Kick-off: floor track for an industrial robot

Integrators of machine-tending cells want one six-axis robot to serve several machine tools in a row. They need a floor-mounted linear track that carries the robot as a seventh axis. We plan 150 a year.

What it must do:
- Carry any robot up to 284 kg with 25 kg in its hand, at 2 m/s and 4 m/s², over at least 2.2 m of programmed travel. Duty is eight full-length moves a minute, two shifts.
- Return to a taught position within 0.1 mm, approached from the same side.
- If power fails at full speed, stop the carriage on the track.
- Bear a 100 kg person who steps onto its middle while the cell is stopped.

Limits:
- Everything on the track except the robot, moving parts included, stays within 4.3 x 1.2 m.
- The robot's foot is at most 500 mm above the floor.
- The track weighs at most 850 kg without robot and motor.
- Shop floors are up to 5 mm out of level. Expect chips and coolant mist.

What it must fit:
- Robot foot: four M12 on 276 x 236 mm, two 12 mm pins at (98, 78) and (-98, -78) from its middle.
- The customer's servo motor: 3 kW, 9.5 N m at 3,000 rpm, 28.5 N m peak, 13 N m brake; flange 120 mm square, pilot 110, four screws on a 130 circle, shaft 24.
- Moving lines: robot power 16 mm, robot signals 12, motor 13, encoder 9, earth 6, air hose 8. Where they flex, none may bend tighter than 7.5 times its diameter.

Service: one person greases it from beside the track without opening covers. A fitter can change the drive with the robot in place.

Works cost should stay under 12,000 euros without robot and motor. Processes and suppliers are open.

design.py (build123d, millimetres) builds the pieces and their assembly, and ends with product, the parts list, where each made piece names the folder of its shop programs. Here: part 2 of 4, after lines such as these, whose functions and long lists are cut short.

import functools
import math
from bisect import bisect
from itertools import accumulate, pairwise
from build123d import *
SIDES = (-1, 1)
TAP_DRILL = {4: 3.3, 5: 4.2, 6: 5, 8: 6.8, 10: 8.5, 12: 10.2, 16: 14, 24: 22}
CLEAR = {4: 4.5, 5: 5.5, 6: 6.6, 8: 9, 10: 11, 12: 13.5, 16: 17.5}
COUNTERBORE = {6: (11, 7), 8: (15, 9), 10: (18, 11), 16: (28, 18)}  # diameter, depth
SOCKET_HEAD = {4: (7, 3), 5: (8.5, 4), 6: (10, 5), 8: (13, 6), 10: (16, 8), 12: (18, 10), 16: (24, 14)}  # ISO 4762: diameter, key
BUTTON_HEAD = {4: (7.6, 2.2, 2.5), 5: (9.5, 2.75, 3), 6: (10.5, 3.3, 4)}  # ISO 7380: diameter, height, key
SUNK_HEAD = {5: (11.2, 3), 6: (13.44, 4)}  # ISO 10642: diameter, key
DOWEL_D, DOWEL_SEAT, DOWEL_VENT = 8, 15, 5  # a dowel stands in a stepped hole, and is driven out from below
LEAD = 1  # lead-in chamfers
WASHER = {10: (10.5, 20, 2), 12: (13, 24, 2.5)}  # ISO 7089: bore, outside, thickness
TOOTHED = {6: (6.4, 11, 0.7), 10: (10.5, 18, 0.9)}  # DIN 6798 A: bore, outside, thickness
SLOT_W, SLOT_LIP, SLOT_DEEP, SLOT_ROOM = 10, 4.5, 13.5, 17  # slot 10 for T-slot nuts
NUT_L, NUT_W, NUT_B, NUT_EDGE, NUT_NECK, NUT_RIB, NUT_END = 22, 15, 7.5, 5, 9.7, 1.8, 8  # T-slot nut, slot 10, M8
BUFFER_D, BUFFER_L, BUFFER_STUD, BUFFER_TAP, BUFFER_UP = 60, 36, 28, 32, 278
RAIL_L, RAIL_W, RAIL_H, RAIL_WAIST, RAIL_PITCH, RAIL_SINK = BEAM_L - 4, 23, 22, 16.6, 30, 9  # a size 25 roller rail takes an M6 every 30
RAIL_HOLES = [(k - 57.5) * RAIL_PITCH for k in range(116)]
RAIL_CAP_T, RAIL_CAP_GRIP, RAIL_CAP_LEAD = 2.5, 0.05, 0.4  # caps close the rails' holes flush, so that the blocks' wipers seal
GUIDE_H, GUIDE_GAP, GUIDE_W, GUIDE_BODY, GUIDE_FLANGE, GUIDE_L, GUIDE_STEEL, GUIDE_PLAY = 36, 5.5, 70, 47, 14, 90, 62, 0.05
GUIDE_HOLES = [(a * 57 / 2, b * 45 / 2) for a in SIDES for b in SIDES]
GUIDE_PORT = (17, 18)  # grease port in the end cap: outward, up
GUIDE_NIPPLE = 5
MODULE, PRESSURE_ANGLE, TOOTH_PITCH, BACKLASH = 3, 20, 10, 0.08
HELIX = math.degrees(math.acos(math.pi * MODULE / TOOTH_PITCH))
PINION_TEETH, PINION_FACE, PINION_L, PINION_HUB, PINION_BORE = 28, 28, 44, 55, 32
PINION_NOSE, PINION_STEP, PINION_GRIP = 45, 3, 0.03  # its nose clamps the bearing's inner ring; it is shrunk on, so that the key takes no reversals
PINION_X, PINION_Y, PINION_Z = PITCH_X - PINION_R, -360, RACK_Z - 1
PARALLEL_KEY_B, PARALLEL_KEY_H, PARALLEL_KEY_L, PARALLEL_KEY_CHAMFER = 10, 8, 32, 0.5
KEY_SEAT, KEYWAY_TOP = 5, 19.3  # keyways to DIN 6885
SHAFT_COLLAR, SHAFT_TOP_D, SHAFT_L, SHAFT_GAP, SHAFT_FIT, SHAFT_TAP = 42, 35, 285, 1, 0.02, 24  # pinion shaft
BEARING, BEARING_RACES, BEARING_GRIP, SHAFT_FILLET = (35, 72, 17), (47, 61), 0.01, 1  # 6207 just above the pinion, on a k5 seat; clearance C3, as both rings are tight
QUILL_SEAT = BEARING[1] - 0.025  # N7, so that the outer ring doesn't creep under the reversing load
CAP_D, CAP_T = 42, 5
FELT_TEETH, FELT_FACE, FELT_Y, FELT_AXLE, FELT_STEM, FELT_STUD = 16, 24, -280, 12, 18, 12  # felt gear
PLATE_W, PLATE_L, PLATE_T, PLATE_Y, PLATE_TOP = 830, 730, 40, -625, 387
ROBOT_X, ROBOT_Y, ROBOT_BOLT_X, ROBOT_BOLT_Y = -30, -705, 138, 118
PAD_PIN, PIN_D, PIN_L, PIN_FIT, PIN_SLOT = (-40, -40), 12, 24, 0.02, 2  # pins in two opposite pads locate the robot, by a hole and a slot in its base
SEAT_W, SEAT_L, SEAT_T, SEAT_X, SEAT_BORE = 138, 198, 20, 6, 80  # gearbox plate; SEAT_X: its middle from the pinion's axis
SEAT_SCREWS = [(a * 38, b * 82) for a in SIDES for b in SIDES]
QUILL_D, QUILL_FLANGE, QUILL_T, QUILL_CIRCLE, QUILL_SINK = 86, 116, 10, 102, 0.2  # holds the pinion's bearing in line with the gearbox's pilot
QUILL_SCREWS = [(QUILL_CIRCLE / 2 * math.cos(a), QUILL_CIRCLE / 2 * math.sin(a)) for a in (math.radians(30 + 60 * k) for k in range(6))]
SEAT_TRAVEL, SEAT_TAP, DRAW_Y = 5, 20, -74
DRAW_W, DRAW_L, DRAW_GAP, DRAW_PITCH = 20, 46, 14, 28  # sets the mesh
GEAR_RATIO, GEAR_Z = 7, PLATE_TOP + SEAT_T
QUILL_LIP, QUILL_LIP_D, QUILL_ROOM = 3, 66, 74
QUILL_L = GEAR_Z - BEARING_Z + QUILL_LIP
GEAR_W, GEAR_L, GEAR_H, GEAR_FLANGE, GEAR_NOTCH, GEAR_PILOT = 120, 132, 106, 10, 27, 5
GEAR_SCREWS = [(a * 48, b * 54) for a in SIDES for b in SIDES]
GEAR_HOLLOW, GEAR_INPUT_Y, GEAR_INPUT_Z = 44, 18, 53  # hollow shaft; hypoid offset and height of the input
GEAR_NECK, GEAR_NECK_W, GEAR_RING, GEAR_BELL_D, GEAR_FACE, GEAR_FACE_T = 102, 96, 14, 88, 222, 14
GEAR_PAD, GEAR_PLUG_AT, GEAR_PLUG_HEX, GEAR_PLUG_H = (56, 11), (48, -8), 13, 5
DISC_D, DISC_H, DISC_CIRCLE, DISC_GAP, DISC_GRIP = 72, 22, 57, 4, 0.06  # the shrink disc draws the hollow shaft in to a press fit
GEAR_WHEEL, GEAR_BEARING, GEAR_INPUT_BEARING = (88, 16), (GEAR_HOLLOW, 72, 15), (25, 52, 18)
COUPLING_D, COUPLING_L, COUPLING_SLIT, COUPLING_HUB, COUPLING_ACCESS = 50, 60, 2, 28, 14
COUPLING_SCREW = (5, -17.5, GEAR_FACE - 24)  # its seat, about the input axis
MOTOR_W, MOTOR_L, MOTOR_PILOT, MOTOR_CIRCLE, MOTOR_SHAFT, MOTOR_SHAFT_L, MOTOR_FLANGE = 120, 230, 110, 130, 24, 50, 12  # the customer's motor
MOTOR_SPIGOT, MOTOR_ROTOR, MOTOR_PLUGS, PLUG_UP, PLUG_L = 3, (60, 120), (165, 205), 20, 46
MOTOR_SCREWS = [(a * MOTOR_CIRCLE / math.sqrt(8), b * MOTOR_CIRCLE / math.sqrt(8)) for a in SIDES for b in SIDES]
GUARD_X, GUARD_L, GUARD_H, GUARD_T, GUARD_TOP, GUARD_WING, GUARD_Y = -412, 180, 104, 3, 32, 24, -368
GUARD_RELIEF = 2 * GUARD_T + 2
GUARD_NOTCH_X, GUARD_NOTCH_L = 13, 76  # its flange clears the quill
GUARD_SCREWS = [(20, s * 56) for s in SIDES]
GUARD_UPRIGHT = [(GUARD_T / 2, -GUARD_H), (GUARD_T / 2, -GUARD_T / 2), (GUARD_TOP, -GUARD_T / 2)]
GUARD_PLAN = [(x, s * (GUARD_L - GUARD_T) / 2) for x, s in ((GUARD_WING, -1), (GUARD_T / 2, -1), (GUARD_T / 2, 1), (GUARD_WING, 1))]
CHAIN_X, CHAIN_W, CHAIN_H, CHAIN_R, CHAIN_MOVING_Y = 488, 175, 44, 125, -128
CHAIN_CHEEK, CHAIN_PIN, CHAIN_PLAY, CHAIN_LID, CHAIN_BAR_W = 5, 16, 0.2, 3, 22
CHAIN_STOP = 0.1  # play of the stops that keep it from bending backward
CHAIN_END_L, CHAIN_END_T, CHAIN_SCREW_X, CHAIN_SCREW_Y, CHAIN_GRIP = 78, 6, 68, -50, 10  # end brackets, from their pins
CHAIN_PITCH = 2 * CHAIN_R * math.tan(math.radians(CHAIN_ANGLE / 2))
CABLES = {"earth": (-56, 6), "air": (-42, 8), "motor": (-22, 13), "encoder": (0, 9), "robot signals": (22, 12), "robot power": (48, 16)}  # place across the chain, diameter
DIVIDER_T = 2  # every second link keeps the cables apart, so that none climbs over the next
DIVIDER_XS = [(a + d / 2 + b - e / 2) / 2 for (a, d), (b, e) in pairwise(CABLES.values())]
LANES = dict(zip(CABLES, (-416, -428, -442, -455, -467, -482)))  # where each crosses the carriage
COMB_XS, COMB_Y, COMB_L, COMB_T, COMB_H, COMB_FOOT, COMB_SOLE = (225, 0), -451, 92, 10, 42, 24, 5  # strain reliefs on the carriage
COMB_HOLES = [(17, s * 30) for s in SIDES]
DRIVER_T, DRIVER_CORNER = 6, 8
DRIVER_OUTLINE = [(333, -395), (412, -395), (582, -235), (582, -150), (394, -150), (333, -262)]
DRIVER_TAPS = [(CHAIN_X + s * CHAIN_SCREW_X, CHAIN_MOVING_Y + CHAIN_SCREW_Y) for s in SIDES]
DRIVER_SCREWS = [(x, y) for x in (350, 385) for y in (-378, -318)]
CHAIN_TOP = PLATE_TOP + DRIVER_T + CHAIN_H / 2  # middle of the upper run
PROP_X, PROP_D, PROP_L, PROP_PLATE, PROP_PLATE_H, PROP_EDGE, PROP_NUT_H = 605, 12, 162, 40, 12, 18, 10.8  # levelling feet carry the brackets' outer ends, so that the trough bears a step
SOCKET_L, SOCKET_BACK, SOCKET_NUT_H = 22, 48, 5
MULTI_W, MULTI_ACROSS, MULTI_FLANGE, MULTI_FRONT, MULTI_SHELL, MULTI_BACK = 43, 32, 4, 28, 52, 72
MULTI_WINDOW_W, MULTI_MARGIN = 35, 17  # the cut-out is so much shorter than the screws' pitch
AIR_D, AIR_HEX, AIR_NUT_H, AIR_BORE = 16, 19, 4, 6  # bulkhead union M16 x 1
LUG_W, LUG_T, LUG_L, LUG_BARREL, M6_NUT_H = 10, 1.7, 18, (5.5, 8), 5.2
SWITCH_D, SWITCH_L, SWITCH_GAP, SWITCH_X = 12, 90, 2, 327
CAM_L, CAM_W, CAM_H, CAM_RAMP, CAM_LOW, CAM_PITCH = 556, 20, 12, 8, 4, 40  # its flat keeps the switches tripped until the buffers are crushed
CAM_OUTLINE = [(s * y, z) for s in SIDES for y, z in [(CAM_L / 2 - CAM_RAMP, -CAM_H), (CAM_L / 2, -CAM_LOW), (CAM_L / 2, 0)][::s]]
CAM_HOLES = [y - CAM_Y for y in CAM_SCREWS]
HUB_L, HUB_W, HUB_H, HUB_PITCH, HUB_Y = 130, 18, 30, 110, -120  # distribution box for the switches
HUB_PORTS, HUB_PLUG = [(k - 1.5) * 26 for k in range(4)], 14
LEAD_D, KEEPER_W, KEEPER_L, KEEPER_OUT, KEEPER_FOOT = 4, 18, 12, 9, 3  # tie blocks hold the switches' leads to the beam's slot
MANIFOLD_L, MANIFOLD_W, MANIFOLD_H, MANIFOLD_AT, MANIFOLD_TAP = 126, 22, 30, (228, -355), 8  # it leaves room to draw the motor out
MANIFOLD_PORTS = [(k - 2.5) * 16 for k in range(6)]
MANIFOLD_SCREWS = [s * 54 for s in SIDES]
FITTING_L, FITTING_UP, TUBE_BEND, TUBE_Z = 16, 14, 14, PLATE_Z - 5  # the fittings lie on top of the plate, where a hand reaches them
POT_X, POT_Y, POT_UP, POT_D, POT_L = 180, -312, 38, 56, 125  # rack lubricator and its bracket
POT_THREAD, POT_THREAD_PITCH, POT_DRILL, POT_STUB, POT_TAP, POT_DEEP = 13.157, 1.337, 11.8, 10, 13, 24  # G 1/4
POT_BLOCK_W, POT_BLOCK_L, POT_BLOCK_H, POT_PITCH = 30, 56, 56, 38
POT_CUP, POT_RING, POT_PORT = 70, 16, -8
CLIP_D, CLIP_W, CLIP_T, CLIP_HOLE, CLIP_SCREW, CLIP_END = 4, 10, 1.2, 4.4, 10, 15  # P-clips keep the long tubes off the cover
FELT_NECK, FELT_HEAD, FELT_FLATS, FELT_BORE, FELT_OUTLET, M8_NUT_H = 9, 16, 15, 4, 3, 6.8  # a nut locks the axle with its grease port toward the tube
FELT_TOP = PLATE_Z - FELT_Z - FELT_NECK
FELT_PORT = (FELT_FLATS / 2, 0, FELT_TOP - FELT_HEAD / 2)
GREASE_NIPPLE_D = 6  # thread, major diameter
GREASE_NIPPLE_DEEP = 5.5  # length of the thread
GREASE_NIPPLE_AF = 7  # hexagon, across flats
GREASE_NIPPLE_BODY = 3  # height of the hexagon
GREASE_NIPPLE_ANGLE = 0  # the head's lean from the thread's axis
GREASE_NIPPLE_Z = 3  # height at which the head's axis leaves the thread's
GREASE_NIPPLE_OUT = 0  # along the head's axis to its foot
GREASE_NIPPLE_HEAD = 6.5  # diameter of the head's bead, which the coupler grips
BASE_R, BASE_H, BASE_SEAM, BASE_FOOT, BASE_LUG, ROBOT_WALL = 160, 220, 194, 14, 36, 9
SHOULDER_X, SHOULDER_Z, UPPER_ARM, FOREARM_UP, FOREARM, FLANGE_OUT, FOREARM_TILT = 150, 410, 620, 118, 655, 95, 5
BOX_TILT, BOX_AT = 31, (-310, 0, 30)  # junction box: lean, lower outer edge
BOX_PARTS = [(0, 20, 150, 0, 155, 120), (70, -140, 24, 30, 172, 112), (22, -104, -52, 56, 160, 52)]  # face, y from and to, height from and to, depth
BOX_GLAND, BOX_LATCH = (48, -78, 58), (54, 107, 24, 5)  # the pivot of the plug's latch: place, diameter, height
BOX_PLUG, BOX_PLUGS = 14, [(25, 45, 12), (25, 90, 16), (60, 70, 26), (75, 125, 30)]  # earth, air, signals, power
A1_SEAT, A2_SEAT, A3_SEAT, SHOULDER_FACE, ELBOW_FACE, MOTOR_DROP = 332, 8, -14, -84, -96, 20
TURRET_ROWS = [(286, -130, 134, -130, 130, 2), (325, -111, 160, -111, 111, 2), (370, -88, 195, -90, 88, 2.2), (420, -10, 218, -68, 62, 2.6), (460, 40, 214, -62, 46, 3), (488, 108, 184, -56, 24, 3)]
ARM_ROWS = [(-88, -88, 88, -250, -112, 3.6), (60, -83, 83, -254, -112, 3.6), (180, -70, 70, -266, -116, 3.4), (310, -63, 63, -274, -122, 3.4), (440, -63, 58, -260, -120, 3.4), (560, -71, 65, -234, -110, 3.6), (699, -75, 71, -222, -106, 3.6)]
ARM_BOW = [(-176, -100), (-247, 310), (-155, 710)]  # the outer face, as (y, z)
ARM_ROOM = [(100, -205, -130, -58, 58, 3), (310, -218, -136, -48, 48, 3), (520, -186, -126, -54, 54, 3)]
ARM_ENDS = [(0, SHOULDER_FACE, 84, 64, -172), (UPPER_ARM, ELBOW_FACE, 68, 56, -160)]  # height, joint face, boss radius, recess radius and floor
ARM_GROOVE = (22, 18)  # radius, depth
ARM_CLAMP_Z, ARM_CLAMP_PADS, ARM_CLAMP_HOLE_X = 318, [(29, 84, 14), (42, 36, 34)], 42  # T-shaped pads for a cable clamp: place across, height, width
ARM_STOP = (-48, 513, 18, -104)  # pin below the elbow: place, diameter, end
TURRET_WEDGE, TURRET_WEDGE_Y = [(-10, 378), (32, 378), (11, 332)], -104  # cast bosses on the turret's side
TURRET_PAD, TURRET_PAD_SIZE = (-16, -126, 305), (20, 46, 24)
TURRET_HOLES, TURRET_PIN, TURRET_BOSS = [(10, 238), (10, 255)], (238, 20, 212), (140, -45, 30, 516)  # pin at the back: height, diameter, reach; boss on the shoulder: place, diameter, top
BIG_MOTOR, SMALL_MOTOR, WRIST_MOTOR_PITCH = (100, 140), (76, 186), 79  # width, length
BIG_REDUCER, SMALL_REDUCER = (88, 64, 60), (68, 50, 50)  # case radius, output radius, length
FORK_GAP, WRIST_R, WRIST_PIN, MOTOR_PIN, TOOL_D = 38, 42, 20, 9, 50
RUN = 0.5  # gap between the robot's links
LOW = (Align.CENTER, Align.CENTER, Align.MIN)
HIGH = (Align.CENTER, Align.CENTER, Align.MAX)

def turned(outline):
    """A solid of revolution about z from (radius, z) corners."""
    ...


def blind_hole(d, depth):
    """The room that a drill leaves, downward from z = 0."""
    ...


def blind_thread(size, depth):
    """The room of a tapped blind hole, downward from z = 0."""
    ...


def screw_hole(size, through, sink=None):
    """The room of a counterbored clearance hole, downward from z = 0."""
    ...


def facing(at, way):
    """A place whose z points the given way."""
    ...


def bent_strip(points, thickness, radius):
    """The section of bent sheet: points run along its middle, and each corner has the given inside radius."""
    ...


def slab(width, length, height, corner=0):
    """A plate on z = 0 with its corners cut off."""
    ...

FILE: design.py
def make_gearbox_plate():
    with BuildPart() as p:
        with Locations((SEAT_X, 0)):
            Box(SEAT_W, SEAT_L, SEAT_T, align=LOW)
        with Locations((0, 0, SEAT_T)):
            CounterBoreHole((QUILL_D + GUIDE_PLAY) / 2, QUILL_FLANGE / 2 + RUN, QUILL_T)
        with Locations(*QUILL_SCREWS):
            Hole(6 / 2)
        with Locations(*GEAR_SCREWS):
            Hole(8 / 2)
        with BuildSketch():
            with Locations(*SEAT_SCREWS):
                SlotCenterToCenter(SEAT_TRAVEL, CLEAR[10])
        extrude(amount=SEAT_T, mode=Mode.SUBTRACT)
        with Locations(facing((SEAT_X + SEAT_W / 2, DRAW_Y, SEAT_T / 2), (1, 0, 0))):
            add(blind_thread(8, SEAT_TAP), mode=Mode.SUBTRACT)
    return p.part


def quill_bore():
    """(diameter, z) from the top: the gearbox's pilot, a relieved length, the bearing's seat, and the lip that it is pressed against."""
    floor, lip = -GEAR_PILOT - LEAD, QUILL_LIP - QUILL_L
    mouth = lip + BEARING[2]
    return [(SEAT_BORE + 2 * LEAD, -QUILL_SINK), (SEAT_BORE, -QUILL_SINK - LEAD), (SEAT_BORE, floor), (QUILL_ROOM, floor), (QUILL_ROOM, mouth + 3 * LEAD), (QUILL_SEAT, mouth), (QUILL_SEAT, lip), (QUILL_LIP_D, lip), (QUILL_LIP_D, -QUILL_L)]


def make_bearing_quill():
    """It hangs from the gearbox's face, z = 0."""
    r, flange = QUILL_D / 2, QUILL_FLANGE / 2
    with BuildPart() as p:
        add(turned([(r - LEAD, -QUILL_L), (r, LEAD - QUILL_L), (r, -QUILL_T), (flange, -QUILL_T), (flange, -QUILL_SINK), *[(d / 2, z) for d, z in quill_bore()]]))
        with Locations(*QUILL_SCREWS):
            add(screw_hole(6, QUILL_T), mode=Mode.SUBTRACT)
    return p.part


def make_draw_block():
    with BuildPart() as p:
        Box(DRAW_W, DRAW_L, SEAT_T, align=LOW)
        with Locations(*[(0, s * DRAW_PITCH / 2, SEAT_T) for s in SIDES]):
            add(screw_hole(6, SEAT_T), mode=Mode.SUBTRACT)
        with Locations(facing((0, 0, SEAT_T / 2), (1, 0, 0))):
            Hole(CLEAR[8] / 2, DRAW_W)
    return p.part


def helical_gear(teeth, face):
    """A left-handed involute gear on z = 0; halfway up, a tooth points along +x."""
    r = teeth * TOOTH_PITCH / (2 * math.pi)
    pressure = math.atan(math.tan(math.radians(PRESSURE_ANGLE)) / math.cos(math.radians(HELIX)))
    base, root, tip = r * math.cos(pressure), r - 1.25 * MODULE, r + MODULE
    twist = face * math.tan(math.radians(HELIX)) / r
    involute = lambda a: math.tan(a) - a
    half = lambda at: (TOOTH_PITCH / 2 - BACKLASH) / (2 * r) + involute(pressure) - involute(math.acos(min(base / at, 1)))
    polar = lambda at, angle: (at * math.cos(angle), at * math.sin(angle))
    radii = [root + (tip - root) * k / 6 for k in range(7)]
    with BuildSketch() as section:
        with BuildLine():
            for k in range(teeth):
                middle, step = twist / 2 + 2 * math.pi * k / teeth, 2 * math.pi / teeth
                for s in SIDES:
                    Spline(*[polar(at, middle + s * half(at)) for at in radii])
                ThreePointArc(polar(tip, middle - half(tip)), polar(tip, middle), polar(tip, middle + half(tip)))
                ThreePointArc(polar(root, middle + half(root)), polar(root, middle + step / 2), polar(root, middle + step - half(root)))
        make_face()
    return Solid.extrude_linear_with_rotation(section.face(), (0, 0, 0), (0, 0, face), -math.degrees(twist))


def make_pinion():
    with BuildPart() as p:
        add(helical_gear(PINION_TEETH, PINION_FACE))
        hub, step = PINION_HUB / 2, PINION_L - PINION_STEP
        add(turned([(0, PINION_FACE), (hub, PINION_FACE), (hub, step - LEAD), (hub - LEAD, step), (PINION_NOSE / 2, step), (PINION_NOSE / 2, PINION_L), (0, PINION_L)]))
        r = PINION_BORE / 2
        add(turned([(0, 0), (r + LEAD, 0), (r, LEAD), (r, PINION_L - LEAD), (r + LEAD, PINION_L), (0, PINION_L)]), mode=Mode.SUBTRACT)
        Box(KEYWAY_TOP, PARALLEL_KEY_B, PINION_L, align=(Align.MIN, Align.CENTER, Align.MIN), mode=Mode.SUBTRACT)
    return p.part


def shaft_seats():
    """The ground seats of pinion, bearing and gearbox, as (diameter, from, to); z = 0 is the pinion's underside. The collar stays clear of the gearbox's hollow shaft."""
    return [(PINION_BORE + PINION_GRIP, SHAFT_GAP, PINION_L + SHAFT_GAP), (BEARING[0] + BEARING_GRIP, PINION_L + SHAFT_GAP, PINION_L + BEARING[2]), (SHAFT_TOP_D - SHAFT_FIT, GEAR_Z - PINION_Z - SHAFT_GAP, SHAFT_L)]


def make_pinion_shaft():
    (low, _, step), (seat, _, under), (top, over, _) = [(d / 2, *ends) for d, *ends in shaft_seats()]
    with BuildPart() as p:
        with BuildSketch(Plane.XZ) as half:
            Polygon((0, SHAFT_GAP), (low - LEAD, SHAFT_GAP), (low, SHAFT_GAP + LEAD), (low, step), (seat, step + seat - low), (seat, under), (SHAFT_COLLAR / 2, under),
                    (SHAFT_COLLAR / 2, over), (top, over), (top, SHAFT_L - LEAD), (top - LEAD, SHAFT_L), (0, SHAFT_L), align=None)
            fillet([half.vertices().sort_by_distance(corner)[0] for corner in ((seat, under), (top, over))], SHAFT_FILLET)
        revolve(axis=Axis.Z)
        with BuildSketch(Plane.YZ.offset(PINION_BORE / 2 - KEY_SEAT)):
            with Locations((0, PINION_L / 2)):
                SlotOverall(PARALLEL_KEY_L, PARALLEL_KEY_B, rotation=90)
        extrude(amount=PARALLEL_KEY_H, mode=Mode.SUBTRACT)
        with Locations(facing((0, 0, SHAFT_GAP), (0, 0, -1))):
            add(blind_thread(10, SHAFT_TAP), mode=Mode.SUBTRACT)
    return p.part


def make_end_washer():
    return turned([(CLEAR[10] / 2, 0), (CAP_D / 2 - LEAD, 0), (CAP_D / 2, LEAD), (CAP_D / 2, CAP_T), (CLEAR[10] / 2, CAP_T)])


def make_pinion_guard():
    """Its outer face is x = 0, its top z = 0."""
    with BuildPart() as p:
        extrude(Plane.XZ * bent_strip(GUARD_UPRIGHT, GUARD_T, GUARD_T), GUARD_L / 2 - GUARD_RELIEF, both=True)
        extrude(Plane.XY.offset(-GUARD_H) * bent_strip(GUARD_PLAN, GUARD_T, GUARD_T), GUARD_H - GUARD_RELIEF, dir=(0, 0, 1))
        with Locations(*GUARD_SCREWS):
            Hole(CLEAR[6] / 2, GUARD_T)
        with Locations((GUARD_NOTCH_X, PINION_Y - GUARD_Y)):
            Box(GUARD_TOP, GUARD_NOTCH_L, GUARD_T, align=(Align.MIN, Align.CENTER, Align.MAX), mode=Mode.SUBTRACT)
    return p.part


def driver_outline():
    with BuildSketch() as s:
        Polygon(*DRIVER_OUTLINE, align=None)
        fillet(s.vertices(), DRIVER_CORNER)
    return s.sketch


def make_chain_driver():
    """x and y are the track's."""
    with BuildPart() as p:
        extrude(driver_outline(), DRIVER_T)
        with Locations(*DRIVER_SCREWS):
            Hole(CLEAR[8] / 2)
        with Locations(*DRIVER_TAPS):
            Hole(6 / 2)
    return p.part


def make_cam():
    """It hangs from z = 0."""
    with BuildPart() as p:
        with BuildSketch(Plane.YZ):
            Polygon(*CAM_OUTLINE, align=None)
        extrude(amount=CAM_W / 2, both=True)
        with Locations(*[facing((0, y, -CAM_H), (0, 0, -1)) for y in CAM_HOLES]):
            add(screw_hole(6, CAM_H), mode=Mode.SUBTRACT)
    return p.part


def grease_port(depth):
    """The room of a passage with an M6 mouth, downward from z = 0."""
    with BuildPart() as p:
        add(blind_hole(TAP_DRILL[6], depth))
        Cylinder(6 / 2, MANIFOLD_TAP, align=HIGH)
    return p.part


def make_grease_manifold():
    with BuildPart() as p:
        Box(MANIFOLD_L, MANIFOLD_W, MANIFOLD_H, align=LOW)
        with Locations(*[(x, 0, MANIFOLD_H) for x in MANIFOLD_SCREWS]):
            add(screw_hole(6, MANIFOLD_H), mode=Mode.SUBTRACT)
        with Locations(*[(x, 0, MANIFOLD_H) for x in MANIFOLD_PORTS]):
            add(grease_port(MANIFOLD_H - FITTING_UP + TAP_DRILL[6]), mode=Mode.SUBTRACT)
        with Locations(*[along_y(-MANIFOLD_W / 2, x, FITTING_UP, -1) for x in MANIFOLD_PORTS]):
            add(grease_port(MANIFOLD_W / 2), mode=Mode.SUBTRACT)
    return p.part


def make_lubricator_block():
    with BuildPart() as p:
        Box(POT_BLOCK_W, POT_BLOCK_L, POT_BLOCK_H, align=LOW)
        with Locations(*[(0, s * POT_PITCH / 2, POT_BLOCK_H) for s in SIDES]):
            add(screw_hole(6, POT_BLOCK_H), mode=Mode.SUBTRACT)
        with Locations(facing((POT_BLOCK_W / 2, 0, POT_UP), (1, 0, 0))):
            add(blind_hole(POT_DRILL, POT_DEEP), mode=Mode.SUBTRACT)
            Cylinder(POT_THREAD / 2, POT_TAP, align=HIGH, mode=Mode.SUBTRACT)
        with Locations(along_y(POT_BLOCK_L / 2, POT_PORT, POT_UP)):
            add(grease_port(POT_BLOCK_L / 2), mode=Mode.SUBTRACT)
    return p.part


# ---------------------------------------------------------------- standard parts

def screw(head, size, length, key, top, socket):
    """A screw from its head's outline, with a hexagon socket."""
    with BuildPart() as p:
        add(turned([(0, -length), (size / 2 - 0.6, -length), (size / 2, 0.6 - length), *head, (0, top)]))
        with BuildSketch(Plane.XY.offset(top)):
            RegularPolygon(key / 2, 6, major_radius=False)
        extrude(amount=-socket, mode=Mode.SUBTRACT)
    return p.part


@functools.cache
def make_cap_screw(size, length):
    d, key = SOCKET_HEAD[size]
    return screw([(size / 2, 0), (d / 2, 0), (d / 2, 0.9 * size), (d / 2 - 0.1 * size, size)], size, length, key, size, 0.55 * size)


@functools.cache
def make_button_screw(size, length):
    d, high, key = BUTTON_HEAD[size]
    return screw([(size / 2, 0), (d / 2, 0), (d / 2, 0.15 * high), (0.42 * d, 0.55 * high), (0.65 * key, high)], size, length, key, high, 0.6 * high)


@functools.cache
def make_sunk_screw(size, length):
    d, key = SUNK_HEAD[size]
    return screw([(size / 2, (size - d) / 2), (d / 2, 0)], size, length, key, 0, 0.4 * size)


@functools.cache
def make_nut(size, flats, high):
    with BuildPart() as p:
        with BuildSketch():
            RegularPolygon(flats / 2, 6, major_radius=False)
        extrude(amount=high)
        add(turned([(size / 2, 0), (flats / 2, 0), (0.6 * flats, 0.06 * flats), (0.6 * flats, high - 0.06 * flats), (flats / 2, high), (size / 2, high)]), mode=Mode.INTERSECT)
    return p.part


def make_washer(size):
    return make_ring(*WASHER[size])


def make_toothed_washer(size):
    bore, outside, thickness = TOOTHED[size]
    with BuildPart() as p:
        with BuildSketch():
            Circle(outside / 2)
            Circle(bore / 2, mode=Mode.SUBTRACT)
            with PolarLocations(outside / 2, 12):
                Rectangle(size / 3, thickness, mode=Mode.SUBTRACT)
        extrude(amount=thickness)
    return p.part


def make_earth_lug():
    """Its palm lies on z = 0, and the wire leaves along y."""
    tube, length = LUG_BARREL
    with BuildPart() as p:
        with BuildSketch():
            Circle(LUG_W / 2)
            Rectangle(tube - LUG_T, LUG_L, align=(Align.CENTER, Align.MIN))
            Circle(TOOTHED[6][0] / 2, mode=Mode.SUBTRACT)
        extrude(amount=LUG_T)
        with Locations(along_y(LUG_L, 0, tube / 2)):
            Cylinder(tube / 2, length, align=HIGH)
    return p.part


def make_tube_clip():
    """It lies on z = 0, the tube runs along y, and the screw is toward +x."""
    r = CLIP_D / 2 + CLIP_T
    with BuildPart() as p:
        with BuildSketch(Plane.XZ):
            Rectangle(CLIP_END, 2 * CLIP_T, align=Align.MIN)
            with Locations((0, r)):
                Circle(r)
                Circle(CLIP_D / 2, mode=Mode.SUBTRACT)
        extrude(amount=CLIP_W / 2, both=True)
        with Locations((CLIP_SCREW, 0)):
            Hole(CLIP_HOLE / 2)
    return p.part


def make_tie_block():
    """It stands on z = 0 with its foot in a slot that runs along x; its tie is drawn as a closed eye"""
    with BuildPart() as p:
        with BuildSketch(Plane.YZ):
            Rectangle(KEEPER_W, KEEPER_OUT, align=(Align.CENTER, Align.MIN))
            Rectangle(NUT_NECK, SLOT_LIP, align=(Align.CENTER, Align.MAX))
            with Locations((0, -SLOT_LIP)):
                Rectangle(NUT_W, KEEPER_FOOT, align=(Align.CENTER, Align.MAX))
            with Locations((0, KEEPER_OUT)):
                Circle(LEAD_D + 2)
                Circle(LEAD_D + RUN, mode=Mode.SUBTRACT)
        extrude(amount=KEEPER_L / 2, both=True)
    return p.part


def make_dowel(length, d=DOWEL_D):
    r, lead = d / 2, d / 10
    return turned([(0, 0), (r - lead, 0), (r, lead), (r, length - lead), (r - lead, length), (0, length)])


def make_slot_nut():
    """Its shoulders lie on z = 0, and the slot runs along x."""
    low = NUT_W / 2 - (NUT_B - NUT_EDGE)
    half = [(low, -NUT_B), (NUT_W / 2, -NUT_EDGE), (NUT_W / 2, 0), (NUT_NECK / 2, 0), (NUT_NECK / 2, NUT_RIB)]
    with BuildPart() as p:
        with BuildSketch(Plane.YZ.offset(-NUT_END)):
            Polygon(*half, *[(-y, z) for y, z in half[::-1]], align=None)
        extrude(amount=NUT_L)
        Hole(8 / 2)
    return p.part


def make_parallel_key_key():
    with BuildPart() as key:
        with BuildSketch():
            SlotOverall(PARALLEL_KEY_L, PARALLEL_KEY_B)
        extrude(amount=PARALLEL_KEY_H)
        chamfer(key.faces().sort_by(Axis.Z)[0].edges() + key.faces().sort_by(Axis.Z)[-1].edges(), PARALLEL_KEY_CHAMFER)
    return key.part


def make_buffer():
    r = BUFFER_D / 2
    with BuildPart() as p:
        Cylinder(r, BUFFER_L, align=LOW)
        fillet(p.edges().group_by(Axis.Z)[-1], r / 4)
        Cylinder(10 / 2, BUFFER_STUD, align=HIGH)
    return p.part


@functools.cache
def make_trough_foot():
    """A levelling foot that stands on z = 0."""
    r, plate = PROP_D / 2, PROP_PLATE / 2
    return turned([(0, 0), (plate, 0), (plate, PROP_PLATE_H / 2), (r + 3, PROP_PLATE_H), (r, PROP_PLATE_H), (r, PROP_L - LEAD), (r - LEAD, PROP_L), (0, PROP_L)])


def rail_bar(length, play):
    """The rail's section along y, grown by the play."""
    w, n, h = RAIL_W / 2 + play, RAIL_WAIST / 2 + play, RAIL_H
    half = [(w, 0), (w, 0.45 * h + play), (n, 0.58 * h), (n, 0.68 * h), (w, 0.8 * h - play), (w, 0.95 * h + play), (w - 0.05 * h, h + play)]
    with BuildPart() as p:
        with BuildSketch(Plane.XZ):
            Polygon(*half, *[(-x, z) for x, z in half[::-1]], align=None)
        extrude(amount=length / 2, both=True)
    return p.part


def make_rail():
    with BuildPart() as p:
        add(rail_bar(RAIL_L, 0))
        with Locations(*[(0, y, RAIL_H) for y in RAIL_HOLES]):
            add(screw_hole(6, RAIL_H, RAIL_SINK), mode=Mode.SUBTRACT)
    return p.part

def make_rail_cap():
    """Its top is z = 0."""
    r = (COUNTERBORE[6][0] + RAIL_CAP_GRIP) / 2
    return turned([(0, 0), (r, 0), (r, RAIL_CAP_LEAD - RAIL_CAP_T), (r - RAIL_CAP_LEAD, -RAIL_CAP_T), (0, -RAIL_CAP_T)])


def make_roller_block():
    with BuildPart() as p:
        with Locations((0, 0, GUIDE_H)):
            Box(GUIDE_BODY, GUIDE_STEEL, GUIDE_H - GUIDE_GAP, align=HIGH)
            Box(GUIDE_W, GUIDE_STEEL, GUIDE_FLANGE, align=HIGH)
        with Locations((0, 0, GUIDE_GAP)):  # end caps with their seals
            Box(GUIDE_BODY - 2, GUIDE_L, GUIDE_H - GUIDE_GAP - 2, align=LOW)
        with Locations(facing((GUIDE_PORT[0], 0, GUIDE_PORT[1]), (0, 1, 0))):  # grease connections
            Cylinder(3.5, GUIDE_L + 2 * GUIDE_NIPPLE)
        add(rail_bar(GUIDE_L, GUIDE_PLAY), mode=Mode.SUBTRACT)
        with Locations(*[(x, y, GUIDE_H) for x, y in GUIDE_HOLES]):
            Cylinder(8 / 2, GUIDE_FLANGE, align=HIGH, mode=Mode.SUBTRACT)
    return p.part


def make_ring(bore, outside, width):
    return turned([(bore / 2, 0), (outside / 2, 0), (outside / 2, width), (bore / 2, width)])


def make_bearing_inner():
    """With its balls and seals."""
    r, (land, seal), width = BEARING[0] / 2, (d / 2 for d in BEARING_RACES), BEARING[2]
    half = [(r, SHAFT_FILLET), (r + SHAFT_FILLET, 0), (land, 0), (land, RUN), (seal - GUIDE_PLAY, RUN)]
    return turned([*half, *[(x, width - z) for x, z in half[::-1]]])


def make_bearing_outer():
    r, seal, width = BEARING[1] / 2, BEARING_RACES[1] / 2, BEARING[2]
    return turned([(seal, 0), (r - LEAD, 0), (r, LEAD), (r, width - LEAD), (r - LEAD, width), (seal, width)])


def make_gearbox_housing():
    with BuildPart() as p:
        add(slab(GEAR_W, GEAR_L, GEAR_H, 3))
        with Locations(*[(a * GEAR_W / 2, b * GEAR_L / 2, GEAR_FLANGE) for a in SIDES for b in SIDES]):
            add(slab(2 * GEAR_NOTCH, 2 * GEAR_NOTCH, GEAR_H - 2 * GEAR_FLANGE, GEAR_FLANGE), mode=Mode.SUBTRACT)
        with Locations(facing((GEAR_W / 2, GEAR_INPUT_Y, GEAR_INPUT_Z), (1, 0, 0))):
            add(slab(GEAR_NECK_W, GEAR_NECK_W, GEAR_NECK - GEAR_W / 2, 8))
            Cylinder(GEAR_INPUT_BEARING[1] / 2, GEAR_NECK, align=LOW, mode=Mode.SUBTRACT)
            Hole(GEAR_INPUT_BEARING[0] / 2 + 1, GEAR_W / 2)
        with Locations(((GEAR_W / 2 + GEAR_NECK) / 2, GEAR_INPUT_Y, GEAR_INPUT_Z + GEAR_NECK_W / 2)):  # cast pad on the neck
            add(slab(GEAR_NECK - GEAR_W / 2, *GEAR_PAD, 3))
        with BuildSketch(Plane.XY.offset(GEAR_H)):  # oil plug
            with Locations(GEAR_PLUG_AT):
                RegularPolygon(GEAR_PLUG_HEX / 2, 6, major_radius=False)
        extrude(amount=GEAR_PLUG_H)
        Cylinder(SEAT_BORE / 2 - SHAFT_FIT, GEAR_PILOT, align=HIGH)
        Hole(GEAR_HOLLOW / 2 + RUN)
        with Locations((0, 0, GEAR_H / 2)):
            Cylinder(GEAR_WHEEL[0] / 2 + 2, GEAR_H - 4 * GEAR_FLANGE, mode=Mode.SUBTRACT)
            Cylinder(GEAR_BEARING[1] / 2, GEAR_H - 4 * GEAR_FLANGE + 2 * GEAR_BEARING[2], mode=Mode.SUBTRACT)
        with Locations(*[(x, y, GEAR_H) for x, y in GEAR_SCREWS]):
            CounterBoreHole(CLEAR[8] / 2, COUNTERBORE[8][0] / 2, GEAR_H - GEAR_FLANGE)
        with Locations(*[facing((a * 26, s * GEAR_L / 2, GEAR_H / 2 + b * 32), (0, s, 0)) for a in SIDES for b in SIDES for s in SIDES]):  # spare mounting holes
            Hole(4, 8)
    return p.part


def make_gearbox_bell():
    """Along z from the housing's neck to the motor's face."""
    length = GEAR_FACE - GEAR_NECK
    with BuildPart() as p:
        add(slab(GEAR_NECK_W, GEAR_NECK_W, GEAR_RING, 8))
        Cylinder(GEAR_BELL_D / 2, length, align=LOW)
        with Locations((0, 0, length - GEAR_FACE_T)):
            add(slab(MOTOR_W, MOTOR_W, GEAR_FACE_T, 4))
        with Locations((0, 0, length)):
            CounterBoreHole(COUPLING_D / 2 + 3, MOTOR_PILOT / 2, MOTOR_SPIGOT + 1)
            with Locations(*MOTOR_SCREWS):
                Hole(8 / 2, GEAR_FACE_T)
        with Locations(Pos(0, 0, -GEAR_NECK) * facing(COUPLING_SCREW, (1, 0, 0))):  # way for the key to the hub's screw
            Cylinder(COUPLING_ACCESS / 2, GEAR_BELL_D, align=LOW, mode=Mode.SUBTRACT)
    return p.part


def make_gearbox_output():
    """Hollow shaft with its hypoid wheel."""
    r, wheel, top = GEAR_HOLLOW / 2, GEAR_WHEEL[0] / 2, GEAR_INPUT_Z - GEAR_INPUT_BEARING[0] / 2 - RUN
    end = GEAR_H + DISC_GAP + DISC_H
    bore, grip = SHAFT_TOP_D / 2, (SHAFT_TOP_D - SHAFT_FIT - DISC_GRIP) / 2
    return turned([(bore, SHAFT_FILLET), (bore + SHAFT_FILLET, 0), (r, 0), (r, top - GEAR_WHEEL[1]), (wheel, top - GEAR_WHEEL[1]), (wheel, top), (r, top), (r, end), (grip, end), (grip, GEAR_H - DISC_GAP), (bore, GEAR_H - 2 * DISC_GAP)])


def make_gearbox_input():
    """Hypoid pinion and slit clamping hub, along z from the output's axis."""
    r, end = GEAR_INPUT_BEARING[0] / 2, GEAR_FACE - MOTOR_SPIGOT - 2
    with BuildPart() as p:
        add(turned([(0, GEAR_HOLLOW / 2 + 2), (r - 4, GEAR_HOLLOW / 2 + 2), (r, GEAR_WHEEL[0] / 2), (r, end - COUPLING_L), (COUPLING_D / 2, end - COUPLING_L), (COUPLING_D / 2, end), (0, end)]))
        with Locations((0, 0, end)):
            Hole(MOTOR_SHAFT / 2, MOTOR_SHAFT_L - MOTOR_SPIGOT)
            Box(COUPLING_SLIT, COUPLING_D, COUPLING_HUB, align=(Align.CENTER, Align.MAX, Align.MAX), mode=Mode.SUBTRACT)
        with Locations((0, 0, end - COUPLING_HUB)):
            Box(COUPLING_D, COUPLING_D, COUPLING_SLIT, align=(Align.CENTER, Align.MAX, Align.MAX), mode=Mode.SUBTRACT)
        with Locations(facing(COUPLING_SCREW, (1, 0, 0))):
            Cylinder(COUNTERBORE[6][0] / 2, COUPLING_D, align=LOW, mode=Mode.SUBTRACT)
            Cylinder(CLEAR[6] / 2, COUPLING_SCREW[0], align=HIGH, mode=Mode.SUBTRACT)
            Cylinder(6 / 2, COUPLING_D, align=HIGH, mode=Mode.SUBTRACT)
    return p.part


def make_shrink_disc():
    with BuildPart() as p:
        add(make_ring(GEAR_HOLLOW, DISC_D, DISC_H))
        with BuildSketch(Plane.XY.offset(DISC_H)):
            with PolarLocations(DISC_CIRCLE / 2, 8):
                RegularPolygon(5, 6, major_radius=False)
        extrude(amount=5)
    return p.part


def make_servo_case():
    """Along z from its flange; its plugs stand on the +y side and face -x."""
    with BuildPart() as p:
        add(slab(MOTOR_W, MOTOR_W, MOTOR_L, 4))
        with Locations(*[(a * MOTOR_W / 2, b * MOTOR_W / 2, MOTOR_FLANGE) for a in SIDES for b in SIDES]):
            add(slab(52, 52, MOTOR_L, 10), mode=Mode.SUBTRACT)
        Cylinder(MOTOR_PILOT / 2 - SHAFT_FIT, MOTOR_SPIGOT, align=HIGH)
        with Locations(*MOTOR_SCREWS):
            Hole(CLEAR[8] / 2, MOTOR_FLANGE)
        Hole(MOTOR_SHAFT / 2 + GUIDE_PLAY, MOTOR_L - MOTOR_FLANGE)
        with Locations((0, 0, 2 * MOTOR_FLANGE)):
            Cylinder(MOTOR_ROTOR[0] / 2 + RUN, MOTOR_ROTOR[1] + 2 * RUN, align=LOW, mode=Mode.SUBTRACT)
        for z in MOTOR_PLUGS:
            with Locations((0, MOTOR_W / 2, z)):
                Box(26, PLUG_UP, 26, align=(Align.CENTER, Align.MIN, Align.CENTER))
            with Locations(facing((14, MOTOR_W / 2 + PLUG_UP, z), (-1, 0, 0))):
                Cylinder(14, 14 + PLUG_L, align=LOW)
    return p.part


def make_servo_rotor():
    with BuildPart() as p:
        with Locations((0, 0, -MOTOR_SHAFT_L)):
            Cylinder(MOTOR_SHAFT / 2, MOTOR_SHAFT_L + MOTOR_L - 2 * MOTOR_FLANGE, align=LOW)
        with Locations((0, 0, 2 * MOTOR_FLANGE + RUN)):
            Cylinder(MOTOR_ROTOR[0] / 2, MOTOR_ROTOR[1], align=LOW)
    return p.part


def make_felt_gear():
    with BuildPart() as p:
        add(helical_gear(FELT_TEETH, FELT_FACE))
        Hole(FELT_AXLE / 2 + GUIDE_PLAY)
    return p.part


def make_felt_axle():
    """Grease enters by an M6 port in one of its spanner flats, and leaves inside the felt."""
    r, stem, tip = FELT_AXLE / 2, FELT_STEM / 2, FELT_TOP + FELT_NECK + FELT_STUD
    with BuildPart() as p:
        add(turned([(0, -4), (stem, -4), (stem, -0.1), (r, -0.1), (r, FELT_FACE + 0.1), (stem, FELT_FACE + 0.1), (stem, FELT_TOP), (8 / 2, FELT_TOP), (8 / 2, tip), (0, tip)]))
        with Locations(*[(s * (FELT_FLATS + FELT_STEM) / 2, 0, FELT_TOP) for s in SIDES]):
            Box(FELT_STEM, FELT_STEM, FELT_HEAD, align=HIGH, mode=Mode.SUBTRACT)
        with Locations(facing(FELT_PORT, (1, 0, 0))):
            add(grease_port(stem), mode=Mode.SUBTRACT)
        with Locations((0, 0, FELT_FACE / 2)):
            Cylinder(FELT_BORE / 2, FELT_PORT[2] - FELT_FACE / 2, align=LOW, mode=Mode.SUBTRACT)
            Cylinder(FELT_OUTLET / 2, FELT_AXLE, rotation=(0, 90, 0), mode=Mode.SUBTRACT)
    return p.part


def make_lubricator_cup():
    r = POT_D / 2
    return turned([(0, -POT_STUB), (POT_THREAD / 2, -POT_STUB), (POT_THREAD / 2, 0), (11, 0), (11, 8), (r - 4, 18), (r, 24), (r, POT_CUP + POT_RING / 2), (0, POT_CUP + POT_RING / 2)])


def make_lubricator_ring():
    r = POT_D / 2
    return turned([(r, POT_CUP), (r + 3, POT_CUP), (r + 3, POT_CUP + POT_RING), (r, POT_CUP + POT_RING)])


def make_lubricator_drive():
    r = POT_D / 2
    return turned([(0, POT_CUP + POT_RING / 2), (r, POT_CUP + POT_RING / 2), (r, POT_L - 4), (r - 4, POT_L), (0, POT_L)])


def make_grease_nipple_nipple():
    lean = math.radians(GREASE_NIPPLE_ANGLE)
    along = (math.sin(lean), 0, math.cos(lean))
    with BuildPart() as nipple:
        Cylinder(GREASE_NIPPLE_D / 2, GREASE_NIPPLE_DEEP, align=(Align.CENTER, Align.CENTER, Align.MAX))
        chamfer(nipple.edges().group_by(Axis.Z)[0], 0.6)
        with BuildSketch():
            RegularPolygon(GREASE_NIPPLE_AF / 2, 6, major_radius=False, rotation=30)  # a flat faces +x
        extrude(amount=GREASE_NIPPLE_BODY)
        with BuildSketch(Plane(origin=(0, 0, GREASE_NIPPLE_Z), x_dir=(along[2], 0, -along[0]), z_dir=(0, -1, 0))):  # half the head
            f = GREASE_NIPPLE_OUT
            Polygon((0, 0), (3, 0), (3, f), (2.45, f + 1.4), (2.45, f + 2.8), (GREASE_NIPPLE_HEAD / 2, f + 3.8), (GREASE_NIPPLE_HEAD / 2, f + 4.9), (1.6, f + 7.5), (0, f + 7.5), align=None)
        revolve(axis=Axis((0, 0, GREASE_NIPPLE_Z), along))
        with Locations(Plane(origin=(0, 0, GREASE_NIPPLE_Z), x_dir=(along[2], 0, -along[0]), z_dir=along).offset(GREASE_NIPPLE_OUT + 7.5)):
            Cylinder(1, 1, mode=Mode.SUBTRACT)
            with Locations((0, 0, -0.9)):
                Sphere(0.9)  # the ball that closes it
        with Locations((0, 0, -GREASE_NIPPLE_DEEP)):
            Cylinder(1.25, GREASE_NIPPLE_DEEP + GREASE_NIPPLE_Z, align=(Align.CENTER, Align.CENTER, Align.MIN), mode=Mode.SUBTRACT)
    return nipple.part


def make_tube_fitting():
    return turned([(1.5, -5.5), (3, -5.5), (3, 0), (5, 0), (5, FITTING_L - 2), (4, FITTING_L), (2, FITTING_L), (2, 4), (1.5, 4)])


def make_switch():
    """It hangs from its sensing face at z = 0."""
    r = SWITCH_D / 2
    return turned([(0, 0), (r - 0.5, 0), (r, -0.5), (r, 8 - SWITCH_L), (r - 2, -SWITCH_L), (0, -SWITCH_L)])


def make_switch_box():
    """The beam's side is x = 0, its slot z = 0; the switches plug in from below, the controller from outside."""
    with BuildPart() as p:
        Box(HUB_W, HUB_L, HUB_H, align=(Align.MIN, Align.CENTER, Align.CENTER))
        with Locations(*[(HUB_W / 2, y, -HUB_H / 2) for y in HUB_PORTS]):
            Cylinder(7, HUB_PLUG, align=HIGH)
        with Locations(facing((HUB_W, 0, 0), (1, 0, 0))):
            Cylinder(6, HUB_PLUG, align=LOW)
        with Locations(*[facing((0, s * HUB_PITCH / 2, 0), (1, 0, 0)) for s in SIDES]):
            Hole(CLEAR[8] / 2, HUB_W)
    return p.part


def make_panel_socket(thread):
    """Its collar lies on z = 0; its thread, back shell and gland go through the plate toward -z."""
    r, gland = thread / 2, 10 - SOCKET_BACK
    return turned([(0, -SOCKET_BACK), (r - 3, -SOCKET_BACK), (r - 3, gland), (r - 1.5, gland), (r - 1.5, -SOCKET_L), (r, -SOCKET_L), (r, 0), (r + 3, 0), (r + 3, 4), (r - 1, 4),
                   (r - 1, SOCKET_L), (r - 3, SOCKET_L), (r - 3, 8), (0, 8)])


def make_multipole(pitch):
    """Its flange lies on z = 0; its closed shell and gland go through the plate toward -z."""
    shell = (MULTI_WINDOW_W - 2, pitch - MULTI_MARGIN - 2)
    with BuildPart() as p:
        add(slab(MULTI_W, pitch + 10, MULTI_FLANGE, 2))
        add(slab(MULTI_W, pitch - 10, MULTI_FRONT, 3))
        with Locations((0, 0, MULTI_FRONT)):
            Box(*shell, MULTI_FRONT / 2, align=HIGH, mode=Mode.SUBTRACT)
        Box(*shell, MULTI_SHELL, align=HIGH)
        Cylinder(shell[0] / 2 - 2, MULTI_BACK, align=HIGH)
        with GridLocations(MULTI_ACROSS, pitch, 2, 2):
            Hole(CLEAR[4] / 2)
    return p.part


def make_cable_comb():
    """It stands on z = 0, and the cables pass along x; its ties are drawn as closed holes"""
    with BuildPart() as p:
        Box(COMB_T, COMB_L, COMB_H, align=LOW)
        Box(COMB_FOOT, COMB_L, COMB_SOLE, align=(Align.MIN, Align.CENTER, Align.MIN))
        with Locations(*COMB_HOLES):
            Hole(CLEAR[6] / 2)
        for name, (_, d) in CABLES.items():
            with Locations(facing((0, LANES[name] - COMB_Y, CHAIN_TOP - PLATE_TOP), (1, 0, 0))):
                Hole(d / 2, COMB_T)
    return p.part


def make_air_bulkhead():
    """Its hexagon lies on z = 0, and its thread goes through the plate toward -z."""
    with BuildPart() as p:
        Cylinder(AIR_D / 2, SOCKET_L, align=HIGH)
        Cylinder(AIR_D / 2 - 1, SOCKET_L / 2, align=LOW)
        with BuildSketch():
            RegularPolygon(AIR_HEX / 2, 6, major_radius=False)
        extrude(amount=AIR_NUT_H)
        Hole(AIR_BORE / 2)
    return p.part


def chain_cheeks(side_view, outer, pins):
    """Both side plates of a link or bracket: the outer ones have eyes, the inner ones pins."""
    face = CHAIN_W / 2 - (0 if outer else CHAIN_CHEEK + CHAIN_PLAY)
    with BuildPart() as p:
        for s in SIDES:
            extrude(Plane.YZ.offset(s * face) * side_view, CHAIN_CHEEK, dir=(-s, 0, 0))
            with Locations(*[facing((s * face, y, 0), (s, 0, 0)) for y in pins]):
                if outer:
                    Hole((CHAIN_PIN + CHAIN_PLAY) / 2, CHAIN_CHEEK)
                else:
                    Cylinder(CHAIN_PIN / 2, CHAIN_CHEEK, align=LOW)
    return p.part


def make_chain_link(outer):
    """From its first pin along y. Its lid lies toward -z, and meets the next one if the chain is bent backward."""
    eye, lid = CHAIN_H / 2 - CHAIN_LID - RUN, CHAIN_PITCH - CHAIN_STOP
    with BuildSketch() as side_view:
        with Locations((CHAIN_PITCH / 2, 0)):
            SlotCenterToCenter(CHAIN_PITCH, 2 * eye)
            Rectangle(lid, CHAIN_H / 2, align=(Align.CENTER, Align.MAX))
            Rectangle(CHAIN_BAR_W, CHAIN_H)
    with BuildPart() as p:
        add(chain_cheeks(side_view.sketch, outer, (0, CHAIN_PITCH)))
        with Locations((0, CHAIN_PITCH / 2, -CHAIN_H / 2)):
            Box(CHAIN_W, lid, CHAIN_LID, align=LOW)
        with Locations((0, CHAIN_PITCH / 2, CHAIN_H / 2)):
            Box(CHAIN_W, CHAIN_BAR_W, CHAIN_LID, align=HIGH)
        if outer:
            with Locations(*[(x, CHAIN_PITCH / 2, 0) for x in DIVIDER_XS]):
                Box(DIVIDER_T, CHAIN_BAR_W, CHAIN_H)
    return p.part


def make_chain_end():
    """An end bracket, from its pin toward -y; its strain relief is an open comb with cable ties, drawn as closed holes"""
    eye, inside = CHAIN_H / 2 - CHAIN_LID - RUN, CHAIN_W - 2 * (CHAIN_CHEEK + CHAIN_PLAY)
    with BuildSketch() as side_view:
        Circle(eye)
        Polygon((0, eye), (CHAIN_SCREW_Y, eye), (-CHAIN_END_L, 0), (-CHAIN_END_L, -CHAIN_H / 2), (-CHAIN_H / 2, -CHAIN_H / 2), (0, -eye), align=None)
    with BuildPart() as p:
        add(chain_cheeks(side_view.sketch, False, (0,)))
        with Locations((0, -CHAIN_END_L, -CHAIN_H / 2)):
            Box(inside, CHAIN_END_L - CHAIN_H / 2, CHAIN_END_T, align=(Align.CENTER, Align.MIN, Align.MIN))
            Box(2 * CHAIN_SCREW_X - CHAIN_GRIP, CHAIN_GRIP, CHAIN_H - CHAIN_GRIP, align=(Align.CENTER, Align.MIN, Align.MIN))
        with Locations(*[(s * CHAIN_SCREW_X, CHAIN_SCREW_Y) for s in SIDES]):
            Hole(CLEAR[6] / 2, CHAIN_H)
        for x, d in CABLES.values():
            with Locations(along_y(-CHAIN_END_L, x)):
                Hole(d / 2, CHAIN_GRIP)
    return p.part


# ---------------------------------------------------------------- the customer's robot, bought as one unit

def section(x, y0, y1, z0, z1, n):
    """The outline across x; n: 2 an ellipse, 6 nearly square."""
    turns = [k * math.pi / 200 for k in range(401)]
    power = lambda v: math.copysign(abs(v) ** (2 / n), v)
    fine = [Vector(x, (y0 + y1) / 2 + (y1 - y0) / 2 * power(math.cos(t)), (z0 + z1) / 2 + (z1 - z0) / 2 * power(math.sin(t))) for t in turns]
    run = [0, *accumulate((b - a).length for a, b in zip(fine, fine[1:]))]
    spots = [(bisect(run, s := run[-1] * k / 24) - 1, s) for k in range(24)]
    points = [fine[i] + (fine[i + 1] - fine[i]) * ((s - run[i]) / (run[i + 1] - run[i])) for i, s in spots]
    return Wire([Edge.make_spline(points, periodic=True, parameters=list(range(25)))])


def barrel(row, depth):
    """Rows that close an end as a barrel about y."""
    x, y0, y1, z0, z1, n = row
    mid = (z0 + z1) / 2
    return [(x + depth * (1 - math.sqrt(1 - f * f)), y0, y1, mid + (z0 - mid) * f, mid + (z1 - mid) * f, n) for f in (0.12, 0.2, 0.3, 0.4, 0.5, 0.6, 0.7, 0.8, 0.87, 0.93, 0.97, 0.99, 1)]


def even(rows):
    """Rows at even steps, on curves that pass through the given ones and never overshoot them."""
    steps = [math.hypot(b[0] - a[0], max(abs(v - u) for u, v in zip(a[1:5], b[1:5]))) for a, b in zip(rows, rows[1:])]
    rates = [[(v - u) / h for u, v in zip(a, b)] for a, b, h in zip(rows, rows[1:], steps)]
    slopes = [rates[0], *([2 * p * q / (p + q) if p * q > 0 else 0 for p, q in zip(a, b)] for a, b in zip(rates, rates[1:])), rates[-1]]
    out, count = [], min(max(round(sum(steps) / 20), 14), 40)
    for i in range(count):
        s, k = i * sum(steps) / (count - 1), 0
        while k < len(steps) - 1 and s > steps[k]:
            s, k = s - steps[k], k + 1
        t, h = s / steps[k], steps[k]
        out.append([(1 + 2 * t) * (1 - t) ** 2 * a + t * (1 - t) ** 2 * h * p + t * t * (3 - 2 * t) * b + t * t * (t - 1) * h * q for a, b, p, q in zip(rows[k], rows[k + 1], slopes[k], slopes[k + 1])])
    return out


def body(rows, at=Plane.XY, wall=0, start=0, end=0):
    """A smooth solid along x through rows (x, y0, y1, z0, z1, n); with wall, the room inside it; start and end: depths of barrel ends."""
    rows = [(x, y0 + wall, y1 - wall, z0 + wall, z1 - wall, n) for x, y0, y1, z0, z1, n in rows]
    rows = (barrel(rows[0], start) if start else rows[:1]) + rows[1:-1] + (barrel(rows[-1], -end)[::-1] if end else rows[-1:])
    return Solid.make_loft([at * section(*r) for r in even(rows)])


def along_y(y, x=0, z=0, way=1):
    return facing((x, y, z), (0, way, 0))


def robot_drum():
    with BuildPart() as p:
        add(turned([(0, 0), (BASE_R + 6, 0), (BASE_R + 6, 6), (BASE_R, BASE_FOOT), (BASE_R, BASE_SEAM - 2), (BASE_R - 2, BASE_SEAM), (BASE_R, BASE_SEAM + 2), (BASE_R, BASE_H), (0, BASE_H)]))
        with BuildSketch():
            for s in SIDES:
                SlotCenterToCenter(2 * math.hypot(ROBOT_BOLT_X, ROBOT_BOLT_Y), BASE_LUG, rotation=s * math.degrees(math.atan2(ROBOT_BOLT_Y, ROBOT_BOLT_X)))
        extrude(amount=BASE_FOOT)
    return p.part


def make_robot_base():
    with BuildPart() as p:
        add(robot_drum())
        with Locations((-BASE_R, 0, BASE_SEAM - 20)):  # cast block above the junction box
            Box(56, 84, 34)
        with Locations((0, 0, BASE_FOOT)):
            Cylinder(BASE_R - ROBOT_WALL, BASE_H - BIG_REDUCER[2] - 2 * BASE_FOOT, align=LOW, mode=Mode.SUBTRACT)
            with GridLocations(2 * ROBOT_BOLT_X, 2 * ROBOT_BOLT_Y, 2, 2):
                Hole(CLEAR[12] / 2, BASE_FOOT)
        with Locations((0, 0, BASE_H)):
            Hole(BIG_REDUCER[0], BIG_REDUCER[2])
        pin = Vector(ROBOT_BOLT_X + PAD_PIN[0], ROBOT_BOLT_Y + PAD_PIN[1])
        with BuildSketch():
            with Locations(pin):
                Circle((PIN_D + PIN_FIT) / 2)
            with Locations(-pin):
                SlotCenterToCenter(PIN_SLOT, PIN_D + PIN_FIT, rotation=math.degrees(math.atan2(pin.Y, pin.X)))
        extrude(amount=PIN_L - DOWEL_SEAT + LEAD, mode=Mode.SUBTRACT)
    return p.part


def make_robot_junction_box():
    """It leans on the base, over two of its feet."""
    with BuildPart() as p:
        with Locations(Location(BOX_AT, (0, BOX_TILT, 0))):
            for x, y0, y1, z0, z1, depth in BOX_PARTS:
                with Locations(facing((x, (y0 + y1) / 2, (z0 + z1) / 2), (1, 0, 0))):
                    add(slab(z1 - z0, y1 - y0, depth, 4))
            with Locations(BOX_GLAND):
                Cylinder(20, 36, align=HIGH)
            with Locations(along_y(BOX_PARTS[2][1], *BOX_LATCH[:2], -1)):
                Cylinder(BOX_LATCH[2] / 2, BOX_LATCH[3], align=LOW)
            for x, z, d in BOX_PLUGS:
                with Locations(along_y(BOX_PARTS[0][2], x, z)):
                    Cylinder(d / 2, BOX_PLUG, align=LOW)
        Box(6 * BASE_R, 6 * BASE_R, BASE_H, align=HIGH, mode=Mode.SUBTRACT)
        add(robot_drum(), mode=Mode.SUBTRACT)
        with Locations(*[(-ROBOT_BOLT_X - BASE_LUG / 2, s * ROBOT_BOLT_Y) for s in SIDES]):
            Box(BASE_R, BASE_LUG, 2 * BASE_FOOT + WASHER[12][2], align=(Align.MIN, Align.CENTER, Align.MIN), mode=Mode.SUBTRACT)
    return p.part


def make_robot_turret():
    upright = Plane((0, 0, 0), x_dir=(0, 0, 1), z_dir=(0, 1, 0))
    foot, ring = BASE_H + RUN, BASE_R + 4
    with BuildPart() as p:
        add(turned([(0, foot), (ring, foot), (ring, 266), (ring - 18, 284), (TURRET_ROWS[0][4] + 8, 290), (0, 290)]))
        add(body(TURRET_ROWS, upright))
        with Locations(along_y(SHOULDER_FACE, SHOULDER_X, SHOULDER_Z)):
            add(turned([(0, 0), (100, 0), (103, 3), (103, 36), (92, 70), (72, 90), (0, 90)]))
        with Locations((0, 0, foot + 2)):  # cast pads and lugs
            with Locations((-ring + 14, 0)):
                add(slab(52, 150, 52, 10))
            with Locations((0, -ring + 4)):
                add(slab(50, 22, 40, 4))
            with PolarLocations(ring + 15, 1, -10):
                add(slab(96, 56, 30, 14))
        with BuildSketch(Plane.XZ.offset(-TURRET_WEDGE_Y)):
            Polygon(*TURRET_WEDGE, align=None)
        extrude(amount=-4 * ROBOT_WALL)
        with Locations(facing(TURRET_PAD, (0, 1, 0))):
            add(slab(*TURRET_PAD_SIZE, 3))
        with Locations(facing((-TURRET_PIN[2], 0, TURRET_PIN[0]), (1, 0, 0))):
            Cylinder(TURRET_PIN[1] / 2, TURRET_PIN[2] - ring, align=LOW)
        with Locations((*TURRET_BOSS[:2], TURRET_BOSS[3])):
            Cylinder(TURRET_BOSS[2] / 2, 3 * ROBOT_WALL, align=HIGH)
        with Locations(*[along_y(-ring, x, z) for x, z in TURRET_HOLES]):
            Hole(4, ROBOT_WALL)
        with Locations((0, 0, A1_SEAT)):
            Cylinder(BIG_MOTOR[0] * 0.68, BASE_H, align=LOW, mode=Mode.SUBTRACT)
            Hole(MOTOR_PIN + RUN, BASE_H)
        with Locations((0, 0, foot + 2 * ROBOT_WALL)):
            Cylinder(TURRET_ROWS[1][4], A1_SEAT - foot - 4 * ROBOT_WALL, align=LOW, mode=Mode.SUBTRACT)
        with Locations(along_y(SHOULDER_FACE, SHOULDER_X, SHOULDER_Z)):
            Cylinder(BIG_REDUCER[0], BIG_REDUCER[2], align=LOW, mode=Mode.SUBTRACT)
        with Locations(along_y(SHOULDER_FACE, SHOULDER_X, SHOULDER_Z, -1)):  # room for the upper arm's boss and lug
            Cylinder(122, BASE_R, align=LOW, mode=Mode.SUBTRACT)
        with Locations(along_y(A2_SEAT, SHOULDER_X, SHOULDER_Z - MOTOR_DROP)):
            Cylinder(BIG_MOTOR[0] * 0.68, BASE_H, align=LOW, mode=Mode.SUBTRACT)
            Hole(MOTOR_PIN + RUN, A2_SEAT - SHOULDER_FACE)
    return p.part


def make_robot_upper_arm():
    """From the shoulder's axis; a bowed casting with a recess at each joint and a cable groove between them."""
    upright = Plane((0, 0, 0), x_dir=(0, 0, 1), z_dir=(-1, 0, 0))
    rows = [(z, y0, y1, x0, x1, n) for z, x0, x1, y0, y1, n in ARM_ROWS]
    (y_low, z_low), (y_mid, z_mid), (y_high, z_high) = ARM_BOW
    with BuildPart() as p:
        add(body(rows, upright, start=ARM_ROWS[0][2], end=ARM_ROWS[-1][2]))
        with BuildSketch(Plane.YZ):
            with BuildLine():
                ThreePointArc(*ARM_BOW)
                Polyline(ARM_BOW[2], (2 * y_mid, z_high), (2 * y_mid, z_low), ARM_BOW[0])
            make_face()
        extrude(amount=BASE_R, both=True, mode=Mode.SUBTRACT)
        add(body(ARM_ROOM, upright), mode=Mode.SUBTRACT)
        for z, face, r, recess, floor in ARM_ENDS:
            with Locations(along_y(face - RUN, 0, z, -1)):
                Cylinder(r, face - floor - ROBOT_WALL, align=LOW)
            with Locations(along_y(floor, 0, z, -1)):
                Cylinder(recess, -floor, align=LOW, mode=Mode.SUBTRACT)
        with Locations((0, y_mid - ARM_GROOVE[0] + ARM_GROOVE[1], z_mid)):
            Cylinder(ARM_GROOVE[0], UPPER_ARM, mode=Mode.SUBTRACT)
        for x, height, width in ARM_CLAMP_PADS:
            with Locations(*[along_y(y_mid + 24, s * x, ARM_CLAMP_Z, -1) for s in SIDES]):
                add(slab(height, width, 30, 2))
        with Locations(*[along_y(y_mid - 6, s * ARM_CLAMP_HOLE_X, ARM_CLAMP_Z, -1) for s in SIDES]):
            Hole(4, 10)
        with Locations(along_y(ARM_STOP[3], *ARM_STOP[:2])):
            Cylinder(ARM_STOP[2] / 2, 3 * ROBOT_WALL, align=HIGH)
        with Locations(along_y(SHOULDER_FACE - 8, -62, -62, -1)):  # cast lug beside the shoulder
            add(slab(50, 50, 22, 12))
    return p.part
